Teachers of technology and robotics, and small university labs, need a robot that a class can drive, program and repair. It is a tracked vehicle driven over Wi-Fi, with a live camera and an arm that picks up small objects. Pupils send it across a room, find an object by the picture alone, and bring it back. They also add their own sensors and change worn parts themselves. It is sold ready built from a teaching catalogue.

It works indoors on dry floors and plywood ramps at 10 to 35 °C, and is handled every day. Existing lessons are written for an ATmega2560 controller, and the schools own 12.6 V chargers with a 5.5 x 2.1 mm barrel plug.

The maker is a light-engineering firm with cutting, forming, machining, welding, printing and assembly. It has regular suppliers of mouldings, castings, circuit boards, finishes, drives and catalogue hardware.

| Need | Target or limit |
|---|---|
| Volume | 1,500 a year |
| Works cost | at most €170, with tooling repaid in two years |
| Chassis without arm, for the storage tray | at most 360 x 260 mm |
| Mass | at most 3.6 kg |
| Payload | 0.1 kg at full reach |
| Objects | up to 45 mm wide, taken from the floor ahead |
| Speed on the level | at least 0.4 m/s |
| Ground | 15° ramp, 15 mm sill, turns on the spot |
| Use on one charge | one 45 min lesson |
| View | 80° to each side, and the gripper at the floor |
| Radio | picture and control over 20 m |
| Accessories | fixed with M3 screws |
| Safety | no sharp edges on the body; one switch stops all drives |
| Repair | worn running gear changed with hand tools |

**Design reasoning**

**1. What the limits ask for**

I size the drive for 3.6 kg plus 0.1 kg, or 36 N.
- A 15° ramp takes 36 x sin 15° = 9.3 N. Rolling drag of about a tenth of the weight makes it 13 N.
- Turning on the spot is worst when the end wheels carry everything. At friction 0.5 that is 18 N x 90 mm = 1.6 N m. Over tracks 189 mm apart, it is 8.6 N a side, or about 10 N with rolling drag.
- The level arm is the worst case for the shoulder.

**2. A track that a pupil can mend**

A moulded rubber belt is quiet, but one tear scraps it. I choose 72 pinned acetal links a side at 9.5 mm pitch. At 216,000 links a year, one small mould pays. Each steel pin grips only by a 3 mm knurled band under its head, so pliers can draw it.

The front idler stands at 61 mm and the first road wheel at 25.5 mm, so the track meets a sill at about 50°. The middle wheel is 0.5 mm lower than the others, which eases turning. The top roller slides in a slot to tension the track.

All ten wheels are one acetal moulding on a 626 bearing and a fixed M6 bolt. The whole weight on one pair puts about 18 N on each wheel, 27 mm out from the hull. That bends the bolt to 18 x 27 / 10.7 = 45 MPa at its thread root.

**3. Two motors across the hull**

Each 12 V brushed gearmotor is 63.5 mm long to its terminals. Two end to end take 127 mm, and the hull is 132 mm inside. With 41 mm tracks and their pin heads, the robot is 231 mm wide.

A 17-tooth sprocket has a pin circle of 25.85 mm radius. The rated 0.49 N m gives 19 N a side, against 6.5 N for the ramp and 10 N for the turn. At 200 rpm the track moves 161.5 mm x 200 / 60 = 0.54 m/s.

The driver limits a stalled motor to 1.18 N m, or 46 N of track pull. The sprocket overhangs the gearbox face by 28.5 mm, so the 4 mm shaft sees 46 x 28.5 / 6.28 = 210 MPa in bending, besides its torque and the track's own tension. An outboard bearing would relieve it but needs a bracket round the track. The overhang stays open: the motor's maker must state the shaft's steel and permitted side load. If these or a life test fall short, that bearing has to be added.

**4. A folded hull instead of a tub**

A moulded tub needs a large tool that 1,500 a year would hardly repay in two years. Many flat plates need more screws. One laser-cut blank of 1.5 mm stainless 304, with both sides bent from the deck, holds every axle in one piece. Four cross plates with bent end tabs tie the sides together. Slots 3.2 mm wide take M3 accessories anywhere along them.

The motors sit at the rear to balance the arm. Level and loaded, the arm tips with about 0.4 kg x 155 mm + 0.1 kg x 300 mm = 92 kg mm about the front wheels. I estimate 300 kg mm from the rest.

**5. The tracks aim the arm**

A turntable would add a servo, a bearing and height. The tracks already turn the robot on the spot, so the cost aim decides for shoulder, elbow, wrist and claw only.

The payload 0.25 m out asks 0.25 N m of the shoulder. The arm's own 0.4 kg at about 0.1 m adds 0.4 N m. I count a third of a servo's stall torque as continuous. An ordinary 1.0 N m servo gives 0.33 N m and fails; a 2.2 N m servo in the same case gives 0.73 N m. The elbow needs about 0.28 N m, so the ordinary one serves there.

Each of these two servos lies in a bent holder inside a U-bracket. The horn drives one leg, and a flanged bearing carries the other, so the servo's output is not a cantilever. The brackets are 2 mm aluminium 5052, which keeps weight off the shoulder.

**6. Fingers that stay nearly parallel**

Simple jaws 87 mm long on one pivot would each stand at 15° on a 45 mm ball. That is close to the 17° at which it slips out at friction 0.3. I use a crank and a guide link for each finger, and gear the cranks 1:1.

Turning the cranks 60° opens the tips 55 mm. The servo's continuous 0.33 N m gives 0.33 / (2 x 0.031) = 5.3 N a finger; holding 0.1 kg takes 1.6 N. Crank and guide stand only about 8 mm apart, so a tip 56 mm beyond shows seven times a link's play. The pivots are therefore reamed to 3.03 mm.

**7. Seeing the pick, and getting the signal out**

The lens is 234 mm above the floor, on the right of the deck; the arm is on the left. A pick 109 mm ahead of the tracks lies about 36° down, and the mount tilts 50° down. Two micro servos turn the head. The radio hangs under the steel deck, so its antenna stands outside at the rear.

**8. Sharing the pack's 8 A**

The bought pack is 11.1 V, 2.2 Ah and 8 A. Two 6 V converters feed the servos, and one of 5 V feeds the controller and the radio. All servos stalled, with the radio, take about 7.4 A at 11.1 V, so the controller must turn the tracks down above 7.5 A; it can read the current, but this control isn't in the model yet. Near 9 V the same stall asks 82 W / 9 V = 9.1 A and may trip the pack. That is unsolved until the controller rests some servos at low voltage.

The arm's leads run in spiral wrap, tied to the lower deck. Elbow, wrist and claw need extensions to their 300 mm leads. Keyed plugs join the motors and the battery.

On an open driver board, a dropped M3 screw could bridge the pack, whose 11.1 V x 8 A = 89 W can burn a pupil. A 1.6 mm FR4 cover therefore stands 12 mm above it and, with the controller board beside it, roofs it. The plugs of servos and battery stand through the cover with gaps of at most 2.5 mm, too narrow for the screw, and two blank plugs close the spare servo channels. The main switch's lever stands out at the rear, away from the arm. The sensor pins on the controller board stay free, so a screw can still short their 5 V x 3 A = 15 W. The sides stay open for leads and air, and a screw pushed in there can still reach the driver board. The pins still need a small fuse, and the sides a slotted guard.

**Making**
- Hull: laser, brake, then brushing that breaks its cut edges by 0.3 mm.
- Cross plates and sprockets: laser, with bends where needed, then tumbling. Press dies would not repay themselves.
- Arm and claw: laser, bending where needed, tumbling and black anodising. Bearing seats and pivots are reamed.
- Couplings: turned from 6061 bar, with a milled flat.
- Links and wheels: moulded acetal. Camera mount: PA6. Camera head: ABS with a polycarbonate visor.
- Track pins: headed from stainless wire, then knurled.
- Boards and their cover: FR4. Motors, servos, bearings, battery, radio and hardware are bought.

**Assembly and service**
1. Fit the radio and board pillars to the hull, then the camera and its mount.
2. Fit the rear strip, the motors, the nose plate with the arm's base, and the lower deck.
3. Fit the idlers, then the battery plate with its pack tied on.
4. On each side, fit the sprocket and road wheels. Wrap the pinned track slack, close it with one pin, then fit the top roller and raise it.
5. Build up the arm from shoulder to claw.
6. Fit the driver board, its cover, the controller board, the leads and the antenna. Plug in the battery last.

To change a link, lower the top roller and draw two pins. With the track slack, a wheel comes off with its bolt; for an idler, take off both front wheels and the battery plate first.

The plugs of servos and battery stand only about 3 mm out of the boards' cover. To pull one, switch off, undo the cover's three screws and lay them aside before lifting it along the leads; the battery's plug comes out first. Until it is out, a screw dropped on the open board can still bridge the pack. The plug therefore needs a pull tab, not drawn yet, to come out before the cover. The three screws also hold the driver board, so hold it down by hand while pulling a plug.

**Check against the brief**
- Volume: processes chosen for 1,500 a year; capacity to be tested in a first batch.
- Cost: not costed; parts, labour and tooling must be priced against the €170 before release. Laser-cut plates, no turntable and motors without encoders serve it. The camera's nine small moulds work against it.
- Chassis: met, 318 x 231 mm of 360 x 260 mm.
- Mass: design figure 3.2 kg; to be weighed.
- Payload: met by torque at full reach, on estimated arm masses. The margins are small: 0.65 of 0.73 N m at the shoulder and 0.28 of 0.33 N m at the elbow, so the arm must be weighed.
- Objects: met, 55 mm for 45 mm. With the upper arm 60° forward and the forearm pointing straight down, the closed tips are 2 mm off the floor. Fully open, they draw back about 15 mm, and the upper arm must go to about 70°.
- Speed: met for 0.4 m/s, with 0.54 m/s at 12 V under rated load, and at least 0.40 m/s near 9 V, since the level asks about a tenth of that load.
- Ramp and turning: enough drive. Acetal's grip on smooth plywood is to be tested: the ramp asks a friction of tan 15° = 0.27, and short of that the links need rubber pads.
- Sill: 17 mm under the hull; climbing is to be tested.
- Lesson: allows 2.9 A on average; to be tested.
- Charger: met, with a 5.5 x 2.1 mm socket and 3 x 4.2 V = 12.6 V.
- Controller: the board is drawn bare; its ATmega2560 isn't in the model yet.
- Use at 10 to 35 °C: not shown; the heating of motors, servos and converters has to be worked out.
- View: met, 90° to each side for 80°, and 50° down for 36°.
- Radio range: to be tested.
- Accessories: met by the 3.2 mm slots.
- Edges: met on the hull, broken by 0.3 mm. The cross plates, sprockets and arm plates are drawn square, so their drawings must state the edge that tumbling leaves.
- Stop: the main switch cuts every drive. It sits on the robot, so someone must reach it.
- Repair: met for links and pins, for sprockets by their M5 screw, and for wheels supplied with their bearings; a bearing alone needs a press.

Other points: the arm sags without power, even after a stop, so a balance spring at the shoulder is to be worked out. The claw's links are free for 4.5° after the tips meet. When the camera is panned, the controller must stop its upward tilt at 60°, which keeps it clear of the boards' cover and the deck while its neck is upright; other neck settings need their own stop.

design.py (build123d, millimetres) builds the pieces and their assembly, and ends with product, the parts list, where each made piece names the folder of its shop programs. Its other words: bodies: what moves as one, the first standing still; joins: how the copies of a body hold; joints: a tree, each at 0 in the pose drawn; loops: pins that close a linkage; couples: gears, screws, belts and cables; rolls: how it runs on the floor; cables: drawn only; order: each copy with the way it comes from, and how far; show: about six seconds of the product at work; along: threaded on before the wire is fixed; yearly: how many are made in a year; spec: the ratings, loads, sizes and flows of such a product; drives: what moves each axis; tools: tool points with their payload. Part 1 of 3:

FILE: design.py
"""Tracked Wi-Fi video robot with a four-servo arm and a pan-tilt camera. It faces -y; its own left is +x."""

import cmath
import math

from build123d import *


M2_HOLE, M3_HOLE, M5_HOLE, M6_HOLE = 2.2, 3.2, 5.3, 6.4
PILOT, TAPPING_HOLE = 1.7, 2.4  # for ST2.2 tapping screws

# Running gear, as (y, z)
TRACK_X = 94.5
ROAD_WHEELS = [(-95, 25.5), (-1, 25), (86, 25.5)]  # the middle one carries most, which eases turning on the spot
IDLER, SPROCKET = (-125, 61), (122.5, 63)
ROLLER_Y, ROLLER_SLOT_Z = 19, (73, 102)  # the top roller slides up until the track is taut; the slot takes up more than one link
WHEEL_D, WHEEL_W = 40, 12
WHEEL_WALL, WHEEL_RIBS = 2, 6
BEARING_BORE, BEARING_D, BEARING_W, BEARING_RING = 6, 19, 6, 10.2  # 626 ball bearing
WHEEL_PRESS, WHEEL_LIP = 0.1, 1.2  # the outer ring is pressed in from outside, against a shoulder
SPACER_D, LONG_SPACER, SHORT_SPACER = 10, 20, 5

# Track
LINKS, PITCH, LINK_W = 72, 9.5, 41
KNUCKLE_R, TREAD = 1.9, 3.1  # from the pin to the wheels' path, and to the ground
KNUCKLE_PLAY, LINK_BEND = 0.3, 40
WRAPPED = 5  # pitches for which a link stays on the sprocket
CLOSING_PIN = 59  # counted from the sprocket; it lies between the middle and the rear wheel
FRONT_KNUCKLES = [(-16.5, -13), (-2.6, 2.6), (13, 16.5)]  # these turn on the pin
REAR_KNUCKLES = [(-20.5, -16.8), (-12.7, -2.9), (2.9, 12.7), (16.8, 20.5)]  # these carry it
PIN_D, PIN_HEAD, PIN_HEAD_H, PIN_RUN, PIN_SLIP = 1.5, 2.6, 0.6, 1.7, 1.55  # the pin and its holes
KNURL_D, KNURL_L = 1.65, 3  # only this band under the head grips, so that pliers set and draw a pin
RUN_HOLE_Y = (PIN_RUN - PIN_D) / 2  # set back by its play, so that a taut track has the sprocket's pitch
TOOTH_WINDOW, TREAD_RIBS = 3, (2.2, 6.6, 12.4, 16.4)
HORN_X, HORN_T, HORN_L, HORN_H = 7.2, 1.6, 4.4, 5.5

# Sprocket
TEETH, SPROCKET_ROOT, SPROCKET_TIP = 17, 23.8, 27.3
TOOTH_BASE, TOOTH_TOP = 6.4, 3.2
SPROCKET_GAP, STANDOFF_R, RIM_R, SPOKE_FLAT = 18, 13, 19.5, 10
COUPLING_D, COUPLING_FLAT, COUPLING_X, SET_SCREW_AT = 10, 4, 70.5, 6
COUPLING_BORE, COUPLING_THREAD, COUPLING_STEP = 12, 10, 11  # depths

# Gearmotor: a 380 can on a spur gearbox, with the face and shaft of the 25 mm size
MOTOR_SHAFT, MOTOR_FLAT, MOTOR_SHAFT_L, MOTOR_FLAT_L = 4, 3.5, 14.5, 8  # a D shaft
MOTOR_BOSS, MOTOR_HOLES = 7, 17
GEARBOX_W, GEARBOX_Y, GEARBOX_Z = 22, (-43, 13), (-31, 26)  # from the shaft
CAN_D, CAN_L, CAN_Y, CAN_Z = 28, 38, -27, {-1: 11, 1: -17.5}  # right high, left low
TONGUE_Y, TONGUE_T, TONGUE_L = (-43, -15), 2.5, 6

# Hull and cross plates, stainless sheet; every bend has an inside radius of one thickness
SHEET, HULL_W, DECK_Z, DECK_Y = 1.5, 135, 124, (-21, 130)
INNER_W = HULL_W - 2 * SHEET
EDGE_BREAK = 0.3  # the hull's cut edges are brushed off so far
TAB, TAB_HOLE = 12.5, 7.7  # depth of the end tabs and of their holes
SIDE_OUTLINE = [(DECK_Y[0], DECK_Z - 2 * SHEET, 0), (DECK_Y[0], 119, 1), (-10, 112.5, 3), (-41, 95.5, 3), (-96, 95.5, 2), (-121.5, 69.6, 0),
                (-131.2, 55.6, 0), (-101.2, 20, 0), (-89, 22, 0), (-66, 31, 6), (-32, 31, 6), (-6, 22.5, 0), (4, 22.5, 0), (24, 31, 6), (47, 31, 6),
                (81, 20.5, 0), (89.6, 17.9, 0), (169, 54, 4), (161, 86, 6), (94, 102, 2.5), (DECK_Y[1], 110.5, 3), (DECK_Y[1], DECK_Z - 2 * SHEET, 0)]
SIDE_WINDOWS = [[(-55, 73, 4), (-50, 55.5, 4), (13, 55.5, 4), (8, 73, 4)], [(25, 73, 4), (30, 55.5, 4), (77, 55.5, 4), (72, 73, 4)],
                [(-24, 100.5, 1.5), (2, 101, 3), (24, 112, 1.5), (24, 116, 1.5), (-2, 116, 3)]]
SIDE_SPARE_HOLES = [(126, 114.5), (22, 44)]
AXLE_BOSS, IDLER_BOSS = 8, 9
EDGE_SLOT_X, CAMERA_SLOT_X, BOARD_SLOT_X, RADIO_SLOT_Y = 60, -33.5, 8, 105.5
DECK_SLOTS_Y = [(-EDGE_SLOT_X, 0, 48), (-EDGE_SLOT_X, 58, 107), (EDGE_SLOT_X, 0, 48), (EDGE_SLOT_X, 58, 107), (CAMERA_SLOT_X, 0, 48), (CAMERA_SLOT_X, 65, 96),
                (-47, 15, 34), (-19.5, 66, 78), (-14, 66, 78), (1, 16, 26), (BOARD_SLOT_X, 1, 19), (13.5, 11, 25), (BOARD_SLOT_X, 67, 90), (14, 69, 84),
                (28, 65, 77), (34, 65, 77), (54, 65, 77)]  # x, from y, to y
DECK_SLOTS_X = [(RADIO_SLOT_Y, -45, 43), (59, -45, 42), (13, -25, -9), (-11, -58, -7), (-11, 7, 58)]  # y, from x, to x
DECK_OPENINGS = [(-1, 43.5, 33, 20), (45.5, 24, 14, 36)]  # x, y, width, length
LOWER_DECK_Z, LOWER_DECK_Y, LOWER_DECK_LIP = 95.5, (-94, -42), 12.5
LOWER_DECK_HOLES, LOWER_DECK_SLOTS = (-75, -47), (-90, -59)
NOSE_AT, NOSE_SLOPE, NOSE_W, NOSE_POINT, NOSE_LIP, NOSE_HOLES = (-110.5, 79.5), 45, 28, 7, 2.5, 13
GRILLE_PITCH, GRILLE_L, GRILLE_HOLE, GRILLE_HOLE_X = 7.5, (75, 86, 75), 8, 51.5
TRAY_AT, TRAY_L, TRAY_HOLES, TRAY_SLOTS = (-80, 52), 58, 21, 36  # the battery plate
SENSOR_HOLE, SENSOR_X = 19, 49.5  # for M18 infrared sensors, which this robot goes without
STRIP_AT, STRIP_SLOPE = (164.5, 70), 104  # the rear strip
BATTERY_L, CELL_D, TIE_W, TIE_T = 69, 19, 2.5, 1  # three 18650 cells in their sleeve
BATTERY_X, JACK_AT, JACK_D, JACK_BARREL, JACK_L = 4, (52, -126), 10.5, 26, 36  # the charging socket takes a 5.5 x 2.1 barrel plug
JACK_TIE_Y, JACK_WAIST = -104.5, 9.5  # a tie in the groove of its grip holds it to the battery plate
WRAP_TIE_AT = (52, -80)  # a tie on the lower deck keeps the arm's leads off the left track and their pull off the plugs
TIE_SLOT = (2, 3.5)

# Standard servo; z = 0 is the underside of its ears, and its long end lies toward +x
SERVO_L, SERVO_W, SERVO_UP, SERVO_DOWN = 40.3, 20, 10, 26.6
SERVO_MID, SERVO_EARS, EAR_T, EAR_HOLE = 10, 53.6, 2.5, 4.2
EAR_HOLES = [(SERVO_MID + u, v) for u in (-24, 24) for v in (-5, 5)]  # the standard servo's 48 x 10
SERVO_COLLAR, SPLINE_D, SPLINE_TEETH, SPLINE_TOP = 13, 5.9, 25, 16.3  # 42.9 from the floor to the top of the spline
HORN_TOP, DISC_D, DISC_T, DISC_HOLES = 18, 21, 2.5, 16

# Arm, black aluminium sheet
ALU, ARM_X = 2, 33.5
U_W, U_L, BRACKET_W, U_HOLES, U_LEG_HOLES = 53, 52, 25, 15, (18, 36)
PIVOT_D, PIVOT_W, PIVOT_FLANGE, PIVOT_FLANGE_T = 8, 3, 9.2, 0.6  # MF83 flanged bearing
PIVOT_SEAT, PIVOT_LEAD_IN = 7.99, 0.3  # reamed for a press fit
CLINCH_HOLE, CLINCH_D, CLINCH_H = 4.2, 6.3, 1.5  # M3 self-clinching nut
EAR_X = ARM_X + U_W / 2 - ALU - HORN_TOP
HOLDER_BACK, HOLDER_L, HOLDER_FLANGE, HOLDER_TAB = 14.6, 57, 40, 8  # the back's outer face lies HOLDER_BACK from the servo's axis
HOLDER_FLOOR = -SERVO_DOWN - 0.5 - ALU
HOLDER_GRID = 10
HOLDER_COLUMNS = (ARM_X - EAR_X - HOLDER_GRID, ARM_X - EAR_X)
UPPER_ARM = 95
UPPER_WEB = UPPER_ARM - U_L
ANGLE_FOOT = -6  # where the angle bracket ends, from the shoulder
WRIST_EARS = HOLDER_GRID - HOLDER_COLUMNS[0]
SHOULDER_LEAN, ELBOW_BEND = -2, 44

# Claw; z = 0 is the face of the wrist's horn, and the plate's middle is y = 0
WRIST_W, WRIST_H, WRIST_FOOT, WRIST_HOLES, WRIST_HOLE_Z = 20, 14.5, 12, 12, 9.5
MODULE, GEAR_TEETH, BACKLASH, GEAR_Z = 1.5, 18, 0.2, 30
GEAR_X = MODULE * GEAR_TEETH / 2
GEAR_ROOT, GEAR_TIP = GEAR_X - 1.25 * MODULE, GEAR_X + MODULE
CRANK_L, CRANK_W, CRANK_LEAN = 31, 9.5, 1.5  # crank and guide stand nearly parallel, so that the tips close at a steady rate
GUIDE_X, GUIDE_Z, GUIDE_L, GUIDE_W, GUIDE_EYE = 5, 48.5, 32.5, 4, 7
CRANK_PIN = (GEAR_X - CRANK_L * math.sin(math.radians(CRANK_LEAN)), GEAR_Z + CRANK_L * math.cos(math.radians(CRANK_LEAN)))
GUIDE_PIN = (GUIDE_X, GUIDE_Z + GUIDE_L)
TIP_SCREW, TIP_Z, TIP_GAP, HEEL_GAP = (3.7, 110.5), 117, 0.1, 1.8
FINGER_TIP = [(9.7, 112, 2), (5.5, TIP_Z, 1.5), (TIP_GAP, TIP_Z, 1), (TIP_GAP, 107.5, 1), (5.2, 104, 1)]
POST_L, COLLAR_PLAY = 8, 0.2  # the claw plate is piloted on the servo's collar, which sets the gears' centres
PIVOT_HOLE = 3.03  # reamed on M3 screws: crank and guide lie so close that each tip shows seven times a link's play
FINGER_SPACER_D = 4.5
WASHER_T, PIVOT_PLAY = 0.5, 0.1  # nylon washers lie between the moving plates, and locknuts set the play
LAYER = ALU + WASHER_T  # from one plate of the linkage to the next
PAD_T = ALU + 2 * WASHER_T
CLAW_OPEN = 60  # degrees of the crank for 55 mm between the tips. When they meet, the links are free for 4.5 more; taking up the play asks for 1.5

# Micro servo, laid out like the standard one
MICRO_L, MICRO_W, MICRO_UP, MICRO_DOWN, MICRO_MID = 22.8, 12.2, 6.8, 15.9, 5.3
MICRO_EARS, MICRO_HOLES = 32.3, (MICRO_MID - 13.9, MICRO_MID + 13.9)
MICRO_COLLAR, MICRO_COLLAR_TOP, MICRO_SPLINE, MICRO_TEETH, MICRO_SPLINE_TOP = 11.6, 10.8, 4.8, 21, 13.8
MICRO_HORN_TOP, MICRO_HORN_T, MICRO_HUB, MICRO_ARM, MICRO_CROSS = 15.9, 1.5, 7, 13, 6.8

# Camera mount; heights from the deck
PAN_AT = ((-EDGE_SLOT_X + CAMERA_SLOT_X) / 2, 51)
FOOT_W, FOOT_L, FOOT_T, FOOT_HOLES = 33, 37, 2.5, (EDGE_SLOT_X + CAMERA_SLOT_X, 30.5)
RING_D, RING_H, RING_WALL, FOOT_FLOOR = 22, 11, 1.5, 4  # the ring backs up the yoke under a knock
FOOT_RECESS, FOOT_ACCESS = 2.2, 6  # room for the centre screw's head, and the hole in the deck that it goes in by
PAN_EARS = FOOT_FLOOR + MICRO_HORN_TOP
YOKE_Z, YOKE_WALL, YOKE_END, YOKE_ARM_X, YOKE_KNEE = (11.5, 22), 2, 18.5, 15.3, (18, 23.5)
YOKE_SCREW_Z, YOKE_SCREWS = 14.3, (-MICRO_MID - 15, -MICRO_MID + 15)
TILT_Y, TILT_Z, TILT_PIN, YOKE_EYE = 29, 49, 4, 6  # so far back that the tilt servo swings down behind the pan servo
TILT_RANGE = [-130, 50]  # the servo's 180; a floor pick lies 25 to 37 down. Panned, the controller stops it at -60, short of the boards and the deck
HORN_SLOPE, HORN_FACE, HORN_WALL, HORN_PLAY = 32, 18.8, 1.6, 0.1  # each horn is keyed in a pocket, and clamped to it by its centre screw
TILT_EARS = HORN_FACE - MICRO_HORN_TOP
CRADLE_W, CRADLE_Y, CRADLE_Z, CRADLE_T = 30, (-22.5, 12), 6.3, 2  # from the tilt axis
WING_Y, WING_L, WING_H, WING_T = -10, 14, 6.2, 1.6
BASE_Z = CRADLE_Z + CRADLE_T
BASE_SCREWS = [(-9, -19), (10, -19), (-8, 8.7)]
BASE_H, BASE_WALL, BASE_LIP = 8, 1.6, 7
INSIDE_R = BASE_WALL / 2  # in the corners of the base and of the head's shells
NOTCH_PLAY = (0.4, 0.05)  # beside a wing, at its foot and at its top
NECK_Y, NECK_Z, NECK_W, NECK_R, NECK_HOLE, LUG_T = -12, 23.5, 18, 3.5, 2.7, 2
NECK_RANGE = [-52, 82]  # set by hand, until a shell meets the base

# Camera head; its origin lies in the seam of the shells, behind the lens
LENS_Z = 60.5  # above the tilt axis
HEAD_WALL, HEAD_BOTTOM = 1.6, -28
HEAD_SEAM = [(0, 22.5), (13, 19.5), (17.5, 10), (15, HEAD_BOTTOM), (0, HEAD_BOTTOM)]
FRONT_LEANS, REAR_LEANS = (3, 3, 2, 11), (36, 12, 3, 2)  # of the facets that start at the seam
VISOR_FACET = [(0, -10.5, 9.5), (17, -1.5, 10), (0, -17.5, -8)]
FRONT_FACETS = [[(0, -4.5, 22), *VISOR_FACET[:2]], VISOR_FACET, [VISOR_FACET[2], (15.5, -11, -9.5), (0, -20.5, -20.5)], [(0, -20.5, -20.5), (15, -14.5, -19), (0, -16, -25)]]
REAR_FACETS = [[(0, 15, 10), (14, 13, 10), (0, 22, -10)], [(0, 22, -10), (14, 20, -10), (0, 19, -24)], [(0, 19, -24), (14, 18, -24), (0, 6, HEAD_BOTTOM)]]
VISOR_OUTLINE = [(0, 8.7), (15, 9.3), (13.4, -8.5), (0, -7.3)]
VISOR_LIP, LIP_SHORT, LIP_T = 1.4, 4, 1.1  # how far a lip laps the window's edge, how much it is cut back at each end, and its thickness
LENS_D, LENS_UP, LENS_FRONT, MIC_Z = 13, 0.7, -16.5, 13
HEAD_SCREWS = [(x, z) for x in (-8, 8) for z in (-14, 13.5)]
MODULE_Y, MODULE_W, MODULE_H, MODULE_T = 2, 22, 32, 1.2  # the camera's board
STEM_W, STEM_T = 14, 3
CAMERA_LEAD, LEAD_PINCH, LEAD_Y = 3.5, 0.3, 9  # the lead slides into a notch that is open to the seam, and is pinched at its end

# Boards and radio
BOARD_CORNER, BOARD_T, PILLAR_L, STACK_GAP, PILLAR_AF = 2, 1.6, 25, 11, 5.5
DRIVER_X, DRIVER_Y = (1, 65), (0, 106)
DRIVER_HOLES = [(x, y) for x in (BOARD_SLOT_X, EDGE_SLOT_X) for y in (5, 70)]
CONTROLLER_X, CONTROLLER_Y = (12, 65), (28, 106)
CONTROLLER_HOLES = [(x, y) for x in (17, EDGE_SLOT_X) for y in (33, 101)]
DRIVER_Z = DECK_Z + PILLAR_L
CONTROLLER_Z = DRIVER_Z + BOARD_T + STACK_GAP
COVER_GAP, COVER_HOLES = 12, DRIVER_HOLES[:3]  # clear of the motors' plugs; the fourth hole lies under the controller
COVER_X, COVER_FRONT, COVER_PLAY = (-2, 67), 1.5, 0.7  # the front edge stands back from the arm's leads
SWITCH_AT = (38, 105.5)  # the main switch, at the rear edge and away from the arm
HEADER_PITCH, HEADER_AT, SERVO_CHANNELS = 2.54, (6, 12), 8  # the servo headers, from the middle pin of the first
MOTOR_SOCKETS, MOTOR_PITCH, MOTOR_PIN, MOTOR_MOUTH, MOTOR_PLUG_L = {-1: (15, 43), 1: (15, 56)}, 3.81, 0.8, 8, 9.3  # keyed plug-in terminals, MC 1.5; the mouth lies so far from the pins
BATTERY_SOCKET, XT30_PITCH, XT30_PIN, XT30_SIZE, XT30_WALL, XT30_DEPTH, XT30_GRIP = (60, 17), 5, 2, (5.2, 10.2, 10.7), 0.6, 6.5, 5.5  # a keyed XT30
RADIO_SOCKET, STACK_AT, STACK_ROWS, STACK_SOCKET_H = (55, 84), (17, 82), 10, 8.5
RADIO_W, RADIO_H, RADIO_HOLES = 57, 18, 40
ANTENNA_X, ANTENNA_Y, ANTENNA_TOP, SMA_D = -4, 153, 264, 6.35  # RP-SMA, 1/4-36
SMA_Z = DECK_Z - SHEET - RADIO_H + 7
USB_X, LINK_X, PORT_Z, PORT_DEPTH = 10.5, -13.5, -10, 7  # the radio's sockets
USB_SHELL, USB_GRIP, LINK_PLUG = (12, 4.5), (15.5, 7.5, 18), (12.4, 5.7, 7.5)  # USB-A and JST XH, 4 poles: width, height, length
HEADER_PIN, CONTACT_GRIP = 0.64, 0.04  # a socket's spring contacts stand so much closer than what they grip
WIRE_D, MOTOR_WIRE_D, WRAP_D, WRAP_SEAM = 1.3, 1.6, 11, 1.6

# Fasteners: head diameter and height; across flats, height of the hexagon and whole height
PAN_HEADS = {2: (4, 1.6), 2.2: (4.2, 1.8), 2.5: (5, 2.1), 3: (5.6, 2.4), 5: (9.5, 3.7), 6: (12, 4.6)}
NUTS = {"ISO4035 M3": (3, 5.5, 1.5, 1.5), "ISO10511 M2.5": (2.5, 5, 2, 2.75), "ISO10511 M3": (3, 5.5, 2.4, 4), "ISO10511 M6": (6, 10, 5.2, 7)}

UP = (Align.CENTER, Align.CENTER, Align.MIN)
DOWN = (Align.CENTER, Align.CENTER, Align.MAX)
X, Y, Z = Vector(1, 0, 0), Vector(0, 1, 0), Vector(0, 0, 1)


def polar(r, degrees):
    return r * math.cos(math.radians(degrees)), r * math.sin(math.radians(degrees))


def outline(corners, plane=Plane.XY):
    """A polygon from (u, v) or (u, v, corner radius)."""
    if sum(a[0] * b[1] - b[0] * a[1] for a, b in zip(corners, corners[1:] + corners[:1])) < 0:
        corners = corners[::-1]
    with BuildSketch(plane) as shape:
        Polygon(*[c[:2] for c in corners], align=None)
        for u, v, *radius in corners:
            if radius and radius[0]:
                fillet(shape.vertices().sort_by_distance((u, v, 0))[0], radius[0])
    return shape.sketch


def panel(u, v, plane=Plane.XY):
    """A rectangle between two values each way."""
    return outline([(u[0], v[0]), (u[1], v[0]), (u[1], v[1]), (u[0], v[1])], plane)


def slots(ends, width=M3_HOLE, plane=Plane.XY):
    with BuildSketch(plane) as shape:
        for (u0, v0), (u1, v1) in ends:
            SlotCenterPoint(((u0 + u1) / 2, (v0 + v1) / 2), (u1, v1), width)
    return shape.sketch


def circles(centres, d, plane=Plane.XY):
    with BuildSketch(plane) as shape:
        with Locations(*centres):
            Circle(d / 2)
    return shape.sketch


def bend(plane, centre, quadrant, t):
    """The section of a right-angle bend in sheet of thickness t; quadrant 0 lies toward +u and +v of its centre."""
    with BuildSketch(plane) as shape:
        with Locations(Location(centre, 90 * quadrant)):
            Circle(2 * t)
            Circle(t, mode=Mode.SUBTRACT)
            Rectangle(2 * t, 2 * t, align=Align.MIN, mode=Mode.INTERSECT)
    return shape.sketch


def across(y):
    """The plane at y whose u and v are x and z."""
    return Plane.XZ.offset(-y)


def spline(d, teeth, z):
    return outline([polar(d / 2 - 0.25 * (k % 2), 180 * k / teeth) for k in range(2 * teeth)], Plane.XY.offset(z))


# The cross plates in the hull: z is square to each plate's outer face
LOWER_DECK = Pos(0, 0, LOWER_DECK_Z)
NOSE = Pos(0, *NOSE_AT) * Rot(NOSE_SLOPE, 0, 0)
TRAY = Pos(0, *TRAY_AT)
STRIP = Pos(0, *STRIP_AT) * Rot(STRIP_SLOPE + 180, 0, 0)
TAB_SCREWS = {"Lower deck": (LOWER_DECK, LOWER_DECK_HOLES), "Nose plate": (NOSE, (-NOSE_HOLES / 2, NOSE_HOLES / 2)),
              "Battery plate": (TRAY, (-TRAY_HOLES / 2, TRAY_HOLES / 2)), "Rear strip": (STRIP, (-NOSE_HOLES / 2, NOSE_HOLES / 2))}


# Chassis

def hull_as_cut():
    """The hull as it leaves the laser and the brake."""
    flat = HULL_W / 2 - 2 * SHEET
    tab_holes = [tuple((frame * Pos(0, y, -TAB_HOLE)).position)[1:] for frame, ys in TAB_SCREWS.values() for y in ys]
    with BuildSketch() as side:
        add(outline(SIDE_OUTLINE))
        add(circles(ROAD_WHEELS, 2 * AXLE_BOSS))
        add(circles([IDLER], 2 * IDLER_BOSS))
        for window in SIDE_WINDOWS:
            add(outline(window), mode=Mode.SUBTRACT)
        add(circles([*ROAD_WHEELS, IDLER], M6_HOLE), mode=Mode.SUBTRACT)
        add(slots([[(ROLLER_Y, z) for z in ROLLER_SLOT_Z]], M6_HOLE), mode=Mode.SUBTRACT)
        add(circles(tab_holes + SIDE_SPARE_HOLES, M3_HOLE), mode=Mode.SUBTRACT)
        with Locations(SPROCKET):
            Circle(MOTOR_BOSS / 2 + 0.15, mode=Mode.SUBTRACT)
            with PolarLocations(MOTOR_HOLES / 2, 4):
                Circle(M3_HOLE / 2, mode=Mode.SUBTRACT)
            with Locations((sum(TONGUE_Y) / 2, GEARBOX_Z[0] + TONGUE_T / 2)):
                Rectangle(TONGUE_Y[1] - TONGUE_Y[0] + 0.6, TONGUE_T + 0.6, mode=Mode.SUBTRACT)
    with BuildPart() as hull:
        with BuildSketch(Plane.XY.offset(DECK_Z)):
            add(panel((-flat, flat), DECK_Y))
            add(slots([((x, a), (x, b)) for x, a, b in DECK_SLOTS_Y] + [((a, y), (b, y)) for y, a, b in DECK_SLOTS_X]), mode=Mode.SUBTRACT)
            add(circles([PAN_AT], FOOT_ACCESS), mode=Mode.SUBTRACT)
            for x, y, w, length in DECK_OPENINGS:
                with Locations((x, y)):
                    RectangleRounded(w, length, 5, mode=Mode.SUBTRACT)
        extrude(amount=-SHEET)
        for way, quadrant in ((1, 0), (-1, 1)):
            extrude(bend(across(DECK_Y[0]), (way * flat, DECK_Z - 2 * SHEET), quadrant, SHEET), DECK_Y[1] - DECK_Y[0], dir=Y)
            extrude(Plane.YZ.offset(way * INNER_W / 2) * side.sketch, SHEET, dir=way * X)
    return hull.part


def make_hull():
    """Every cut edge is broken on both faces, since hands and leads meet them."""
    with BuildPart() as hull:
        add(hull_as_cut())
        flats = hull.faces().sort_by(SortBy.AREA)[-6:]
        bends = hull.faces().filter_by(GeomType.CYLINDER).sort_by(SortBy.AREA)[-4:]
        seams = [edge for face in bends for edge in face.edges().filter_by(Axis.Y)]
        chamfer([edge for face in flats + bends for edge in face.edges() if edge not in seams], EDGE_BREAK)
    return hull.part


CROSS_FLAT = INNER_W / 2 - 2 * SHEET  # half the flat width of a cross plate


def cross_plate(face, span, holes):
    """A plate with its face at z = 0 and two end tabs, which are bent down over span and screwed to the hull."""
    root = -2 * SHEET
    with BuildPart() as plate:
        extrude(face, SHEET, dir=-Z)
        for way, quadrant in ((1, 0), (-1, 1)):
            extrude(bend(across(span[0]), (way * CROSS_FLAT, root), quadrant, SHEET), span[1] - span[0], dir=Y)
            with BuildSketch(Plane.YZ.offset(way * INNER_W / 2)):
                add(outline([(span[0], root), (span[0], -TAB, 2), (span[1], -TAB, 2), (span[1], root)]))
                add(circles([(y, -TAB_HOLE) for y in holes], M3_HOLE), mode=Mode.SUBTRACT)
            extrude(amount=SHEET, dir=-way * X)
    return plate.part


def grille(face):
    """Three long slots between two round holes."""
    with BuildSketch() as shape:
        add(face)
        for k, length in enumerate(GRILLE_L):
            with Locations((0, (k - 1) * GRILLE_PITCH)):
                SlotOverall(length, M3_HOLE, mode=Mode.SUBTRACT)
        add(circles([(-GRILLE_HOLE_X, 0), (GRILLE_HOLE_X, 0)], GRILLE_HOLE), mode=Mode.SUBTRACT)
    return shape.sketch


def tie_slots(at, d):
    """For a tie round something of diameter d that lies along y."""
    with BuildSketch() as pair:
        with Locations(at), GridLocations(d + TIE_T, 0, 2, 1):
            RectangleRounded(*TIE_SLOT, 0.4)
    return pair.sketch


def make_lower_deck():
    front, rear = LOWER_DECK_Y
    lip = front - LOWER_DECK_LIP
    half = [(CROSS_FLAT, rear), (CROSS_FLAT, front), (CROSS_FLAT - 2, front, 0.5), (CROSS_FLAT - 2, lip + 4, 2), (CROSS_FLAT - 6, lip, 2)]
    with BuildSketch() as face:
        add(outline(half + [(-x, *rest) for x, *rest in half[::-1]]))
        add(slots([((way * 7, y), (way * 53, y)) for way in (-1, 1) for y in LOWER_DECK_SLOTS]), mode=Mode.SUBTRACT)
        add(slots([((a, lip + 4.5), (b, lip + 4.5)) for a, b in ((-54, -26), (-17, 17), (26, 54))]), mode=Mode.SUBTRACT)
        add(tie_slots(WRAP_TIE_AT, WRAP_D), mode=Mode.SUBTRACT)
    return cross_plate(face.sketch, LOWER_DECK_Y, LOWER_DECK_HOLES)


def make_nose_plate():
    edge = NOSE_W / 2
    half = [(35, edge + NOSE_LIP, 1), (38, edge, 1), (CROSS_FLAT, edge), (CROSS_FLAT, -edge), (39, -edge, 5)]
    face = outline(half + [(0, -edge - NOSE_POINT, 5)] + [(-x, *rest) for x, *rest in half[::-1]])
    return cross_plate(grille(face), (-edge, edge), TAB_SCREWS["Nose plate"][1])


def make_rear_strip():
    span = (-NOSE_W / 2, NOSE_W / 2)
    return cross_plate(grille(panel((-CROSS_FLAT, CROSS_FLAT), span)), span, TAB_SCREWS["Rear strip"][1])


def make_battery_plate():
    span = (-TRAY_L / 2, TRAY_L / 2)
    with BuildSketch() as face:
        Rectangle(2 * CROSS_FLAT, TRAY_L)
        add(slots([((way * 7, y), (way * 53, y)) for way in (-1, 1) for y in (-TRAY_SLOTS / 2, TRAY_SLOTS / 2)]), mode=Mode.SUBTRACT)
        add(circles([(-SENSOR_X, 0), (SENSOR_X, 0)], SENSOR_HOLE), mode=Mode.SUBTRACT)
        add(tie_slots((JACK_AT[0], JACK_TIE_Y - TRAY_AT[0]), JACK_WAIST), mode=Mode.SUBTRACT)
    return cross_plate(face.sketch, span, TAB_SCREWS["Battery plate"][1])


# Running gear

def sprocket_face():
    with BuildSketch() as window:
        Circle(RIM_R)
        with Locations((SPOKE_FLAT, 0)):
            Rectangle(RIM_R, 2 * RIM_R, align=(Align.MIN, Align.CENTER), mode=Mode.INTERSECT)
        fillet(window.vertices(), 2)
    tooth = outline([(SPROCKET_ROOT - 0.4, -TOOTH_BASE / 2), (SPROCKET_TIP, -TOOTH_TOP / 2, 0.8), (SPROCKET_TIP, TOOTH_TOP / 2, 0.8), (SPROCKET_ROOT - 0.4, TOOTH_BASE / 2)])
    with BuildSketch() as face:
        Circle(SPROCKET_ROOT)
        with PolarLocations(0, TEETH):
            add(tooth)
        with PolarLocations(0, 3, 60):
            add(window.sketch, mode=Mode.SUBTRACT)
        with PolarLocations(STANDOFF_R, 3):
            Circle(M3_HOLE / 2, mode=Mode.SUBTRACT)
        with Locations((RIM_R, 0)):
            Circle(1, mode=Mode.SUBTRACT)  # lines up the teeth of the two discs
    return face.sketch


def make_outer_sprocket():
    with BuildPart() as disc:
        extrude(sprocket_face(), SHEET, dir=Z)
        Hole(M5_HOLE / 2)
    return disc.part


def make_inner_sprocket():
    with BuildPart() as disc:
        extrude(sprocket_face(), SHEET, dir=Z)
        with BuildSketch():  # a D, which the coupling's flat drives
            Circle(COUPLING_D / 2 + 0.1)
            with Locations((COUPLING_FLAT + 0.1, 0)):
                Rectangle(COUPLING_D, COUPLING_D, align=(Align.MIN, Align.CENTER), mode=Mode.SUBTRACT)
        extrude(amount=SHEET, mode=Mode.SUBTRACT)
    return disc.part


COUPLING_L = TRACK_X + SPROCKET_GAP / 2 - COUPLING_X
COUPLING_PLAY = 0.02


def make_coupling():
    with BuildPart() as coupling:
        Cylinder(COUPLING_D / 2, COUPLING_L, align=UP)
        chamfer(coupling.edges().filter_by(GeomType.CIRCLE), 0.4)
        Hole((MOTOR_SHAFT + COUPLING_PLAY) / 2)
        Cone(MOTOR_SHAFT / 2 + 0.3, MOTOR_SHAFT / 2 - 0.2, 0.5, align=UP, mode=Mode.SUBTRACT)  # lead-in
        with Locations((0, 0, COUPLING_L)):
            Cylinder(5 / 2, COUPLING_THREAD, align=DOWN, mode=Mode.SUBTRACT)  # M5
            Cylinder(4.2 / 2, COUPLING_L - COUPLING_BORE, align=DOWN, mode=Mode.SUBTRACT)
        extrude(panel((COUPLING_FLAT, COUPLING_D), (-COUPLING_D, COUPLING_D), Plane.XY.offset(COUPLING_STEP)), COUPLING_L, mode=Mode.SUBTRACT)
        extrude(circles([(0, SET_SCREW_AT)], 3, Plane.YZ), COUPLING_D, mode=Mode.SUBTRACT)  # M3
    return coupling.part


WHEEL_SEAT = HULL_W / 2 + LONG_SPACER + SHORT_SPACER - (TRACK_X - WHEEL_W / 2)


def make_wheel():
    """The smooth face is up; the back is cored out between ribs."""
    r, hub, lean = WHEEL_D / 2, BEARING_D / 2 + WHEEL_WALL, WHEEL_W * math.tan(math.radians(0.7))
    seat, lip, web, back = (BEARING_D - WHEEL_PRESS) / 2, BEARING_D / 2 - WHEEL_LIP, WHEEL_W - WHEEL_WALL, WHEEL_SEAT - WHEEL_WALL
    section = [(r, 0), (r - lean, WHEEL_W, 0.6), (seat + 0.5, WHEEL_W), (seat, WHEEL_SEAT + BEARING_W), (seat, WHEEL_SEAT), (lip, WHEEL_SEAT),
               (lip + 0.2, back), (hub, back), (hub + lean, web, 0.6), (r - WHEEL_WALL - lean, web, 0.6), (r - WHEEL_WALL, 0)]
    with BuildPart() as wheel:
        revolve(outline(section, Plane.XZ), Axis.Z)
        with BuildSketch(Plane.XY.offset(web + 0.5)):
            with PolarLocations((hub + r - WHEEL_WALL) / 2, WHEEL_RIBS):
                Rectangle(r - WHEEL_WALL - hub + 1.6, 1.3)
        extrude(amount=back - web, taper=1)
    return wheel.part


def pin_bores(way):
    """Both bores of a link from its middle out to the side at way * x; the rear one has a lead-in."""
    r, edge = PIN_SLIP / 2, LINK_W / 2
    with BuildPart() as bores:
        extrude(circles([(RUN_HOLE_Y, 0)], PIN_RUN, Plane.YZ), way * LINK_W)
        half = [(0, 0), (0, r), (edge - 0.3, r), (edge, r + 0.3), (LINK_W, r + 0.3), (LINK_W, 0)]
        revolve(outline([(way * x, PITCH + v) for x, v in half]), Axis((0, PITCH, 0), X))
    return bores.part


def make_track_link():
    """The pins lie along x at y = 0 and y = PITCH; the wheels run on top, between the horns."""
    clear, half = KNUCKLE_R + KNUCKLE_PLAY, LINK_W / 2
    body, skin = (clear, PITCH - clear), (0, KNUCKLE_R)
    window_x = SPROCKET_GAP / 2 + SHEET / 2
    with BuildPart() as link:
        extrude(panel(body, skin, Plane.YZ), half, both=True)
        extrude(panel((body[1] - 1.2, body[1]), (-TREAD, 0), Plane.YZ), half, both=True)  # grouser
        for x in TREAD_RIBS:
            for way in (-1, 1):
                extrude(outline([(body[0], 0), (body[0] + 0.6, 0.7 - TREAD), (body[1] - 0.5, 0.7 - TREAD), (body[1] - 0.5, 0)], Plane.YZ.offset(way * x)), 0.5, both=True)
        for spans, y, root in ((FRONT_KNUCKLES, 0, body[0]), (REAR_KNUCKLES, PITCH, body[1])):
            for a, b in spans:
                with BuildSketch(Plane.YZ.offset(a)):
                    with Locations((y, 0)):
                        Circle(KNUCKLE_R)
                    add(panel(sorted((y, root)), (-KNUCKLE_R, KNUCKLE_R)))
                extrude(amount=b - a)
        for way in (-1, 1):
            window = (way * window_x - TOOTH_WINDOW / 2, way * window_x + TOOTH_WINDOW / 2)
            extrude(panel(window, (0, PITCH)), TREAD + 1, both=True, mode=Mode.SUBTRACT)
            extrude(circles([(PITCH, 0)], 2 * KNUCKLE_R, Plane.YZ.offset(window[0])), TOOTH_WINDOW)  # the sprocket's teeth push on this
            foot, top = KNUCKLE_R, KNUCKLE_R + HORN_H
            with BuildSketch(Plane.XY.offset(foot)):
                with Locations((way * HORN_X, PITCH / 2)):
                    Rectangle(HORN_T, HORN_L)
            with BuildSketch(Plane.XY.offset(top)):
                with Locations((way * HORN_X, PITCH / 2)):
                    Rectangle(HORN_T - 0.5, HORN_L - 1.4)
            loft()
        add([pin_bores(-1), pin_bores(1)], mode=Mode.SUBTRACT)
    return link.part


PIN_L = LINK_W - 0.5
PIN_SHANK = [(0, -PIN_L), (PIN_D / 2 - 0.2, -PIN_L), (PIN_D / 2, 0.4 - PIN_L), (PIN_D / 2, -KNURL_L - 0.3), (KNURL_D / 2, -KNURL_L), (KNURL_D / 2, 0), (PIN_HEAD / 2, 0)]


def make_track_pin():
    with BuildPart() as pin:
        revolve(outline([*PIN_SHANK, (PIN_HEAD / 2, PIN_HEAD_H, 0.3), (0, PIN_HEAD_H)], Plane.XZ), Axis.Z)
    return pin.part


# Arm

def make_u_bracket():
    """The web's outer face is z = 0. The leg at +x is screwed to a horn; the other, which is like it, takes the bearing."""
    flat, half, root = U_W / 2 - 2 * ALU, BRACKET_W / 2, 2 * ALU
    with BuildPart() as bracket:
        with BuildSketch():
            Rectangle(2 * flat, BRACKET_W)
            Circle(3.5, mode=Mode.SUBTRACT)
            add(circles([polar(U_HOLES / 2, 90 * k) for k in range(4)] + [(-16.5, 0), (16.5, 0)], M3_HOLE), mode=Mode.SUBTRACT)
        extrude(amount=ALU)
        for way, quadrant in ((1, 3), (-1, 2)):
            extrude(bend(across(-half), (way * flat, root), quadrant, ALU), BRACKET_W, dir=Y)
            with BuildSketch(Plane.YZ.offset(way * U_W / 2)):
                add(panel((-half, half), (root, U_L)))
                with Locations((0, U_L)):
                    Circle(half)
                    Circle(PIVOT_SEAT / 2, mode=Mode.SUBTRACT)
                    with PolarLocations(DISC_HOLES / 2, 4):
                        Circle(M2_HOLE / 2, mode=Mode.SUBTRACT)
                add(circles([(0, U_L - v) for v in U_LEG_HOLES], M3_HOLE), mode=Mode.SUBTRACT)
            extrude(amount=ALU, dir=-way * X)
        seats = bracket.edges().filter_by(GeomType.CIRCLE).filter_by(lambda e: abs(2 * e.radius - PIVOT_SEAT) < 0.001)
        chamfer(seats.group_by(Axis.X)[0], PIVOT_LEAD_IN)
    return bracket.part


def make_servo_holder():
    """In the servo's coordinates: a back beside the servo, a flange under it, and two tabs for its ears."""
    root, low, high = 2 * ALU - HOLDER_BACK, HOLDER_FLOOR + 2 * ALU, -2 * ALU
    end, flange = HOLDER_L / 2, HOLDER_FLANGE / 2
    inner = end - HOLDER_TAB
    half = [(flange, low), (flange, low + 3.5, 1), (end, low + 3.5, 2), (end, high), (inner, high), (inner, high - 2, 0.9), (inner - 2, high - 2, 0.9), (inner - 2, 4, 3)]
    with BuildPart() as holder:
        with BuildSketch(across(-HOLDER_BACK)):
            add(outline([(SERVO_MID + u, *rest) for u, *rest in half] + [(SERVO_MID - u, *rest) for u, *rest in half[::-1]]))
            add(circles([(k * HOLDER_GRID, w) for k in range(3) for w in HOLDER_COLUMNS], M3_HOLE), mode=Mode.SUBTRACT)
            add(circles([(SERVO_MID + u, w) for u in (-24, 24) for w in (-17.5, -9.5)], M3_HOLE), mode=Mode.SUBTRACT)
        extrude(amount=ALU, dir=Y)
        extrude(bend(Plane.YZ.offset(SERVO_MID - flange), (root, low), 2, ALU), HOLDER_FLANGE)
        with BuildSketch(Plane.XY.offset(HOLDER_FLOOR)):
            add(outline([(SERVO_MID - flange, root), (SERVO_MID + flange, root), (SERVO_MID + flange, 11, 3), (SERVO_MID - flange, 11, 3)]))
            add(circles([(0, 0), (2 * SERVO_MID, 0)], CLINCH_HOLE), mode=Mode.SUBTRACT)
            add(circles([(SERVO_MID + u, v) for u in (-3.5, 3.5) for v in (-3.5, 5)], M2_HOLE), mode=Mode.SUBTRACT)
        extrude(amount=ALU)
        for u in (SERVO_MID - end, SERVO_MID + inner):
            extrude(bend(Plane.YZ.offset(u), (root, high), 1, ALU), HOLDER_TAB)
            with BuildSketch():
                add(outline([(u, root), (u + HOLDER_TAB, root), (u + HOLDER_TAB, 10, 2), (u, 10, 2)]))
                add(circles(EAR_HOLES, M3_HOLE), mode=Mode.SUBTRACT)
            extrude(amount=-ALU)
    return holder.part


ANGLE_SCREWS = (0, 2 * HOLDER_GRID)


def make_angle_bracket():
    """Joins the shoulder's holder to the upper U-bracket; its origin is on the shoulder's axis."""
    half, root_y, root_z = BRACKET_W / 2, HOLDER_BACK - ALU, UPPER_WEB - 2 * ALU
    with BuildPart() as bracket:
        with BuildSketch(across(HOLDER_BACK)):
            add(outline([(-half, root_z), (-half, ANGLE_FOOT, 3), (half, ANGLE_FOOT, 3), (half, root_z)]))
            add(circles([(0, z) for z in ANGLE_SCREWS], M3_HOLE), mode=Mode.SUBTRACT)
        extrude(amount=ALU, dir=Y)
        extrude(bend(Plane.YZ.offset(-half), (root_y, root_z), 0, ALU), BRACKET_W)
        with BuildSketch(Plane.XY.offset(UPPER_WEB)):
            add(outline([(-half, root_y), (-half, -half, half - 0.5), (half, -half, half - 0.5), (half, root_y)]))
            Circle(3.5, mode=Mode.SUBTRACT)
            add(circles([polar(U_HOLES / 2, a) for a in (0, 180, 270)], M3_HOLE), mode=Mode.SUBTRACT)
        extrude(amount=-ALU)
    return bracket.part


def make_wrist_bracket():
    """One of the pair that stands on the wrist's horn and clamps the claw plate."""
    half, root = WRIST_W / 2, ALU / 2 + 2 * ALU
    with BuildPart() as bracket:
        with BuildSketch(across(ALU / 2)):
            add(outline([(-half, 2 * ALU), (half, 2 * ALU), (half, WRIST_H, 3), (-half, WRIST_H, 3)]))
            add(circles([(x, WRIST_HOLE_Z) for x in (-WRIST_HOLES / 2, WRIST_HOLES / 2)], M3_HOLE), mode=Mode.SUBTRACT)
        extrude(amount=ALU, dir=Y)
        extrude(bend(Plane.YZ.offset(-half), (root, 2 * ALU), 2, ALU), WRIST_W)
        with BuildSketch():
            add(outline([(-half, root), (half, root), (half, WRIST_FOOT, 5), (-half, WRIST_FOOT, 5)]))
            add(circles([(0, DISC_HOLES / 2)], M2_HOLE), mode=Mode.SUBTRACT)
        extrude(amount=ALU)
    return bracket.part


# Claw: flat pieces, drawn in x and y as they lie in the claw's x and z

CLAW_POSTS = [(GEAR_X + u, GEAR_Z + v) for u, v in EAR_HOLES]
PLATE_PIVOTS = [(-GEAR_X, GEAR_Z), (-GUIDE_X, GUIDE_Z), (GUIDE_X, GUIDE_Z)]
CRANK_END = (CRANK_PIN[0] - GEAR_X, CRANK_PIN[1] - GEAR_Z)
GUIDE_ENDS = [(0, 0), (0, GUIDE_L)]


def make_claw_plate():
    half, end, rail, top = WRIST_W / 2, CLAW_POSTS[-1][0] + 4.5, SERVO_W / 2 + 0.5, GUIDE_Z + 4.5
    with BuildPart() as plate:
        with BuildSketch():
            add(outline([(-half, 1.5, 1), (half, 1.5, 1), (half, 11, 3), (24, GEAR_Z - rail, 5), (end, GEAR_Z - rail, 3), (end, GEAR_Z + rail, 3),
                         (17, GEAR_Z + rail, 3), (9, top, 4), (-9, top, 4), (-20, GEAR_Z + 3, 6), (-20, GEAR_Z - 5, 6), (-half, 13, 3)]))
            add(circles([(GEAR_X, GEAR_Z)], SERVO_COLLAR + COLLAR_PLAY), mode=Mode.SUBTRACT)
            with Locations((GEAR_X + 14, GEAR_Z)):
                RectangleRounded(28, 11, 1.5, mode=Mode.SUBTRACT)
            add(circles([(0, GUIDE_Z - 7)], 6), mode=Mode.SUBTRACT)
            add(circles([(0, WRIST_H + 3.5)], 3.5), mode=Mode.SUBTRACT)
            add(circles([(-WRIST_HOLES / 2, WRIST_HOLE_Z), (WRIST_HOLES / 2, WRIST_HOLE_Z), *CLAW_POSTS], M3_HOLE), mode=Mode.SUBTRACT)
            add(circles(PLATE_PIVOTS, PIVOT_HOLE), mode=Mode.SUBTRACT)
        extrude(amount=ALU)
    return plate.part


def gear_tooth():
    """One tooth about +x. Its flanks are arcs through three points of the 20 degree involute."""
    base = GEAR_X * math.cos(math.radians(20))
    involute = lambda r: math.degrees(math.tan(math.acos(base / r)) - math.acos(base / r))
    half = lambda r: 90 / GEAR_TEETH - math.degrees(BACKLASH / 2 / GEAR_X) + involute(GEAR_X) - involute(r)
    flank = lambda way: [polar(r, way * half(r)) for r in (base, (GEAR_X + GEAR_TIP) / 2 - 0.4, GEAR_TIP)]
    root = lambda way: polar(GEAR_ROOT - 1, way * half(base))
    with BuildSketch() as tooth:
        with BuildLine():
            ThreePointArc(*flank(1))
            ThreePointArc(*flank(-1))
            Line(flank(1)[2], flank(-1)[2])
            Polyline(flank(1)[0], root(1), root(-1), flank(-1)[0])
        make_face()
    return tooth.sketch


def crank_face(first_tooth):
    """The crank's arm points along +y, leaning toward its teeth, which face -x."""
    step = 360 / GEAR_TEETH
    with BuildSketch() as face:
        Circle(GEAR_ROOT)
        add(slots([((0, 0), CRANK_END)], CRANK_W))
        with PolarLocations(0, 7, first_tooth, 7 * step):
            add(gear_tooth())
        add(circles([CRANK_END], PIVOT_HOLE), mode=Mode.SUBTRACT)
        add(circles([polar(DISC_HOLES / 2, 90 + CRANK_LEAN + a) for a in (0, 180)], M2_HOLE), mode=Mode.SUBTRACT)
    return face.sketch


def make_drive_crank():
    with BuildPart() as crank:
        extrude(crank_face(160), ALU, dir=Z)
        Hole(3.5)
    return crank.part


def make_idle_crank():
    with BuildPart() as crank:
        extrude(crank_face(160 - 180 / GEAR_TEETH), ALU, dir=Z)
        Hole(PIVOT_HOLE / 2)
    return crank.part


def make_guide_link():
    with BuildPart() as link:
        with BuildSketch() as face:
            add(slots([GUIDE_ENDS], GUIDE_W))
            add(circles(GUIDE_ENDS, GUIDE_EYE))
            fillet(face.vertices().filter_by(lambda v: abs(abs(v.X) - GUIDE_W / 2) < 0.01), 2)
            add(circles(GUIDE_ENDS, PIVOT_HOLE), mode=Mode.SUBTRACT)
        extrude(amount=ALU)
    return link.part


def make_finger_plate():
    heel = [(5.2, 91.5, 1), (HEEL_GAP, 88, 1.5), (HEEL_GAP, 78.5, 4), (CRANK_PIN[0] - 3.2, CRANK_PIN[1] - 5.6, 4), (CRANK_PIN[0] + 6, CRANK_PIN[1] - 3.4, 4), (9.4, 88, 6)]
    with BuildPart() as plate:
        with BuildSketch():
            add(outline(FINGER_TIP + heel))
            add(circles([CRANK_PIN, GUIDE_PIN], PIVOT_HOLE), mode=Mode.SUBTRACT)
            add(circles([TIP_SCREW], M3_HOLE), mode=Mode.SUBTRACT)
        extrude(amount=ALU)
    return plate.part


def make_finger_pad():
    with BuildPart() as pad:
        with BuildSketch():
            add(outline(FINGER_TIP[:-1] + [(5.2, 104, 0), (9.4, 104, 1)]))
            add(circles([TIP_SCREW], M3_HOLE), mode=Mode.SUBTRACT)
        extrude(amount=PAD_T)
    return pad.part


# Camera mount

def horn_arm(grow=0):
    """The tilt horn's hub and arm, which points along +x."""
    hub, tip = MICRO_HUB / 2 + grow, 2 + grow
    with BuildSketch() as arm:
        Circle(hub)
        add(circles([(MICRO_ARM, 0)], 2 * tip))
        add(outline([(0, 0.4 - hub), (MICRO_ARM, 0.1 - tip), (MICRO_ARM, tip - 0.1), (0, hub - 0.4)]))
    return arm.sketch


def horn_bar(grow=0):
    """The pan horn's hub and two arms, along x."""
    with BuildSketch() as bar:
        Circle(MICRO_HUB / 2 + grow)
        SlotCenterToCenter(2 * MICRO_CROSS, 4.6 + 2 * grow)
    return bar.sketch

def make_camera_foot():
    bore = RING_D / 2 - RING_WALL
    ring = [(0, FOOT_RECESS), (bore - 0.1, FOOT_RECESS), (bore, 0), (RING_D / 2, 0), (RING_D / 2 - 0.15, RING_H), (bore + 0.1, RING_H), (bore, FOOT_FLOOR), (0, FOOT_FLOOR)]
    with BuildPart() as foot:
        with BuildSketch():
            RectangleRounded(FOOT_W, FOOT_L, 2.5)
            Circle(bore + 0.5, mode=Mode.SUBTRACT)
            with GridLocations(*FOOT_HOLES, 2, 2):
                Circle(M3_HOLE / 2, mode=Mode.SUBTRACT)
        extrude(amount=FOOT_T)
        revolve(outline(ring, Plane.XZ), Axis.Z)
        extrude(outline([(-3.3, FOOT_FLOOR), (3.3, FOOT_FLOOR), (3.6, RING_H), (-3.6, RING_H)], Plane.YZ), RING_D, both=True, mode=Mode.SUBTRACT)  # room for a longer horn
        with BuildSketch(Plane.XY.offset(FOOT_FLOOR)):
            add(horn_bar(1.3))
            add(horn_bar(HORN_PLAY), mode=Mode.SUBTRACT)
        extrude(amount=MICRO_HORN_T)
        extrude(circles([(0, 0)], M2_HOLE), FOOT_FLOOR, mode=Mode.SUBTRACT)
    return foot.part


YOKE_BOX_X = MICRO_W / 2 + 0.05
YOKE_OUT = YOKE_ARM_X + YOKE_WALL


def yoke_wall(shift=0):
    """The line of the yoke's wall in x and z: up the servo's side, out to the arm, and up."""
    return [(YOKE_BOX_X + shift, 0), (YOKE_BOX_X + shift, YOKE_KNEE[0] - shift / 2), (YOKE_ARM_X + shift, YOKE_KNEE[1] - shift / 2), (YOKE_ARM_X + shift, 2 * TILT_Z)]


def yoke_half(screw_hole):
    """The half at +x, about the pan axis. Its end blocks close round the pan servo's ears."""
    front, rear, knee = -MICRO_MID - YOKE_END, -MICRO_MID + YOKE_END, YOKE_KNEE[1]
    with BuildSketch(Plane.YZ) as side:
        add(outline([(front, YOKE_Z[0]), (rear, YOKE_Z[0]), (rear, knee + 1, 2), (TILT_Y - 3, knee + 8, 3), (TILT_Y - 3, TILT_Z),
                     (TILT_Y - 3.3, TILT_Z + YOKE_EYE - 1.2), (front, knee + 1, 2)]))
        add(circles([(TILT_Y, TILT_Z)], 2 * YOKE_EYE))
        add(outline([(-17, knee + 2, 0.8), (8, knee + 2, 1.5), (6, knee + 8, 1.5), (-7, knee + 8, 1.5)]), mode=Mode.SUBTRACT)
    with BuildPart() as blocks:
        for way in (-1, 1):
            near, tip, end = (-MICRO_MID + way * reach for reach in (MICRO_L / 2, MICRO_EARS / 2, YOKE_END))
            low, high = PAN_EARS - EAR_T + 0.07, PAN_EARS - 0.07
            block = [(near, YOKE_Z[0]), (end, YOKE_Z[0]), (end, YOKE_Z[1]), (near, YOKE_Z[1]), (near, high), (tip, high), (tip, low), (near, low)]
            extrude(outline(block, Plane.YZ.offset(YOKE_ARM_X)), -YOKE_ARM_X, taper=0.55)
        extrude(outline([(0, 0), *yoke_wall(YOKE_WALL / 2), (0, 2 * TILT_Z)], Plane.XZ), TILT_Z, both=True, mode=Mode.INTERSECT)
    with BuildPart() as yoke:
        extrude(outline(yoke_wall() + yoke_wall(YOKE_WALL)[::-1], Plane.XZ), TILT_Z, both=True)
        extrude(side.sketch, 2 * YOKE_OUT, dir=X, mode=Mode.INTERSECT)
        add(blocks.part)
        extrude(circles([(y, YOKE_SCREW_Z) for y in YOKE_SCREWS], screw_hole, Plane.YZ), YOKE_OUT, mode=Mode.SUBTRACT)
    return yoke.part


HORN_PLANE = Plane.YZ.offset(HORN_FACE) * Location((TILT_Y, TILT_Z), 180 + HORN_SLOPE)


def horn_pocket():
    with BuildPart() as pocket:
        extrude(HORN_PLANE * horn_arm(HORN_PLAY), HORN_FACE - YOKE_ARM_X, dir=-X)
    return pocket.part


def make_horn_yoke():
    with BuildPart() as yoke:
        add(yoke_half(TAPPING_HOLE))
        extrude(Pos(HORN_WALL, 0, 0) * HORN_PLANE * horn_arm(HORN_WALL), HORN_FACE + HORN_WALL - YOKE_OUT + 0.5, dir=-X)
        add(horn_pocket(), mode=Mode.SUBTRACT)
        extrude(HORN_PLANE * circles([(0, 0)], M2_HOLE), HORN_WALL, dir=X, mode=Mode.SUBTRACT)
    return yoke.part


def make_pin_yoke():
    with BuildPart() as yoke:
        add(yoke_half(PILOT))
        extrude(circles([(TILT_Y, TILT_Z)], TILT_PIN, Plane.YZ.offset(YOKE_ARM_X)), -2)
        extrude(circles([(TILT_Y, TILT_Z)], 2 * YOKE_EYE - 2, Plane.YZ.offset(YOKE_OUT)), 1)
        extrude(circles([(TILT_Y, TILT_Z)], TILT_PIN - 1, Plane.YZ.offset(YOKE_OUT + 1)), -1.5, mode=Mode.SUBTRACT)
        mirror(about=Plane.YZ, mode=Mode.REPLACE)
    return yoke.part


CRADLE_LUG_T, CRADLE_EYE_T, CRADLE_DROP = 5.6, 1.8, 4.5


def lug_corings():
    with BuildPart() as corings:
        extrude(circles([(TILT_EARS - CRADLE_LUG_T / 2, -u) for u in MICRO_HOLES], 2.4, Plane.XY.offset(BASE_Z)), 2.6 - BASE_Z, taper=1)
    return corings.part


def make_cradle():
    """About the tilt axis: a plate over the tilt servo, lugs for its ears, an eye for the yoke's pin, and wings for the camera."""
    half, under = CRADLE_W / 2, Plane.XY.offset(CRADLE_Z)
    with BuildPart() as cradle:
        with BuildSketch(under):
            add(panel((-half, half), CRADLE_Y))
            add(circles(BASE_SCREWS, TAPPING_HOLE), mode=Mode.SUBTRACT)
        extrude(amount=CRADLE_T)
        for u in MICRO_HOLES:
            way = math.copysign(1, u)
            extrude(panel((TILT_EARS - CRADLE_LUG_T, TILT_EARS + 0.05), sorted((-u + way * 2.35, -u - way * 3)), under), -CRADLE_Z - 3, taper=0.5)
        add(lug_corings(), mode=Mode.SUBTRACT)
        extrude(panel((-half, CRADLE_EYE_T - half), (-CRADLE_DROP, CRADLE_DROP), under), -CRADLE_Z - CRADLE_DROP, taper=0.5)
        chamfer(cradle.edges().filter_by(Axis.X).group_by(Axis.Z)[0], 2.5)
        for way in (-1, 1):
            extrude(panel(sorted((way * half, way * (half - WING_T))), (WING_Y - WING_L / 2, WING_Y + WING_L / 2), Plane.XY.offset(BASE_Z)), WING_H, taper=1)
        extrude(circles([(-u, 0) for u in MICRO_HOLES], PILOT, Plane.YZ), CRADLE_LUG_T + 1, both=True, mode=Mode.SUBTRACT)
        extrude(circles([(0, 0)], TILT_PIN + 0.3, Plane.YZ.offset(-half)), CRADLE_EYE_T, mode=Mode.SUBTRACT)
    return cradle.part


BASE_Y = (CRADLE_Y[0] - 0.2 - BASE_WALL, CRADLE_Y[1])


def wing_notches():
    (foot, top), high = (WING_L / 2 + play for play in NOTCH_PLAY), BASE_Z + WING_H + 0.1
    return outline([(WING_Y - foot, BASE_Z), (WING_Y + foot, BASE_Z), (WING_Y + top, high), (WING_Y - top, high)], Plane.YZ)


def camera_base_body():
    with BuildPart() as body:
        extrude(panel((-CRADLE_W / 2, CRADLE_W / 2), BASE_Y, Plane.XY.offset(BASE_Z)), BASE_H, taper=1)
        chamfer(body.edges().group_by(Axis.Z)[-1].sort_by(Axis.Y)[0], 1.2)
    return body.part


def make_camera_base():
    half, seat, roof = CRADLE_W / 2, Plane.XY.offset(BASE_Z), BASE_Z + BASE_H - BASE_WALL
    with BuildPart() as room:
        extrude(panel((BASE_WALL - half, half - BASE_WALL), (BASE_Y[0] + BASE_WALL, BASE_Y[1] - BASE_WALL), seat), BASE_H - BASE_WALL, taper=1)
        fillet(room.edges() - room.edges().group_by(Axis.Z)[0], INSIDE_R)
    with BuildPart() as base:
        add(camera_base_body())
        add(room.part, mode=Mode.SUBTRACT)
        extrude(wing_notches(), half, both=True, mode=Mode.SUBTRACT)
        extrude(panel((-half, half), (BASE_Y[0], BASE_Y[0] + BASE_WALL), seat), -BASE_LIP, taper=1)
        extrude(circles(BASE_SCREWS, 4.8, Plane.XY.offset(roof)), BASE_Z - roof, taper=1)
        extrude(circles(BASE_SCREWS, PILOT, seat), roof - BASE_Z - 0.5, mode=Mode.SUBTRACT)
        for way in (-1, 1):
            extrude(panel(sorted((way * (NECK_W / 2 - 0.05), way * (NECK_W / 2 + LUG_T + 0.05))), (NECK_Y - NECK_R - 0.1, NECK_Y + NECK_R + 0.1), Plane.XY.offset(BASE_Z + BASE_H)), NECK_Z + NECK_R - BASE_Z - BASE_H, taper=0.5)
        fillet(base.edges().filter_by(Axis.X).group_by(Axis.Z)[-1], NECK_R - 0.2)
        extrude(circles([(NECK_Y, NECK_Z)], NECK_HOLE, Plane.YZ), half, both=True, mode=Mode.SUBTRACT)
    return base.part


def make_camera_neck():
    """Its origin is on the clamping screw. The tee on top is caught between the head's shells."""
    top = LENS_Z + HEAD_BOTTOM - NECK_Z
    block, tee = NECK_R + 0.5, top + HEAD_WALL + 0.75
    with BuildPart() as neck:
        for section, width in ((circles([(0, 0)], 2 * NECK_R, Plane.YZ), NECK_W), (panel((-1.3, 1.3), (2, block + 1), Plane.YZ), NECK_W - 1),
                               (panel((-5, 5), (block, top), Plane.YZ), NECK_W + 2 * LUG_T), (panel((-STEM_T / 2, STEM_T / 2), (top - 1, tee + 1), Plane.YZ), STEM_W),
                               (panel((-3.5, 3.5), (tee, tee + 1.6), Plane.YZ), STEM_W)):
            extrude(section, width / 2, both=True, taper=0.7)
        for way in (-1, 1):
            extrude(panel((-3.5, 3.5), (block + 1.4, top - 1.4), Plane.YZ.offset(way * (NECK_W / 2 + LUG_T))), -way * (NECK_W / 2 + LUG_T - 0.8), taper=1, mode=Mode.SUBTRACT)
        extrude(circles([(0, 0)], NECK_HOLE, Plane.YZ), NECK_W / 2, both=True, taper=-0.7, mode=Mode.SUBTRACT)
    return neck.part
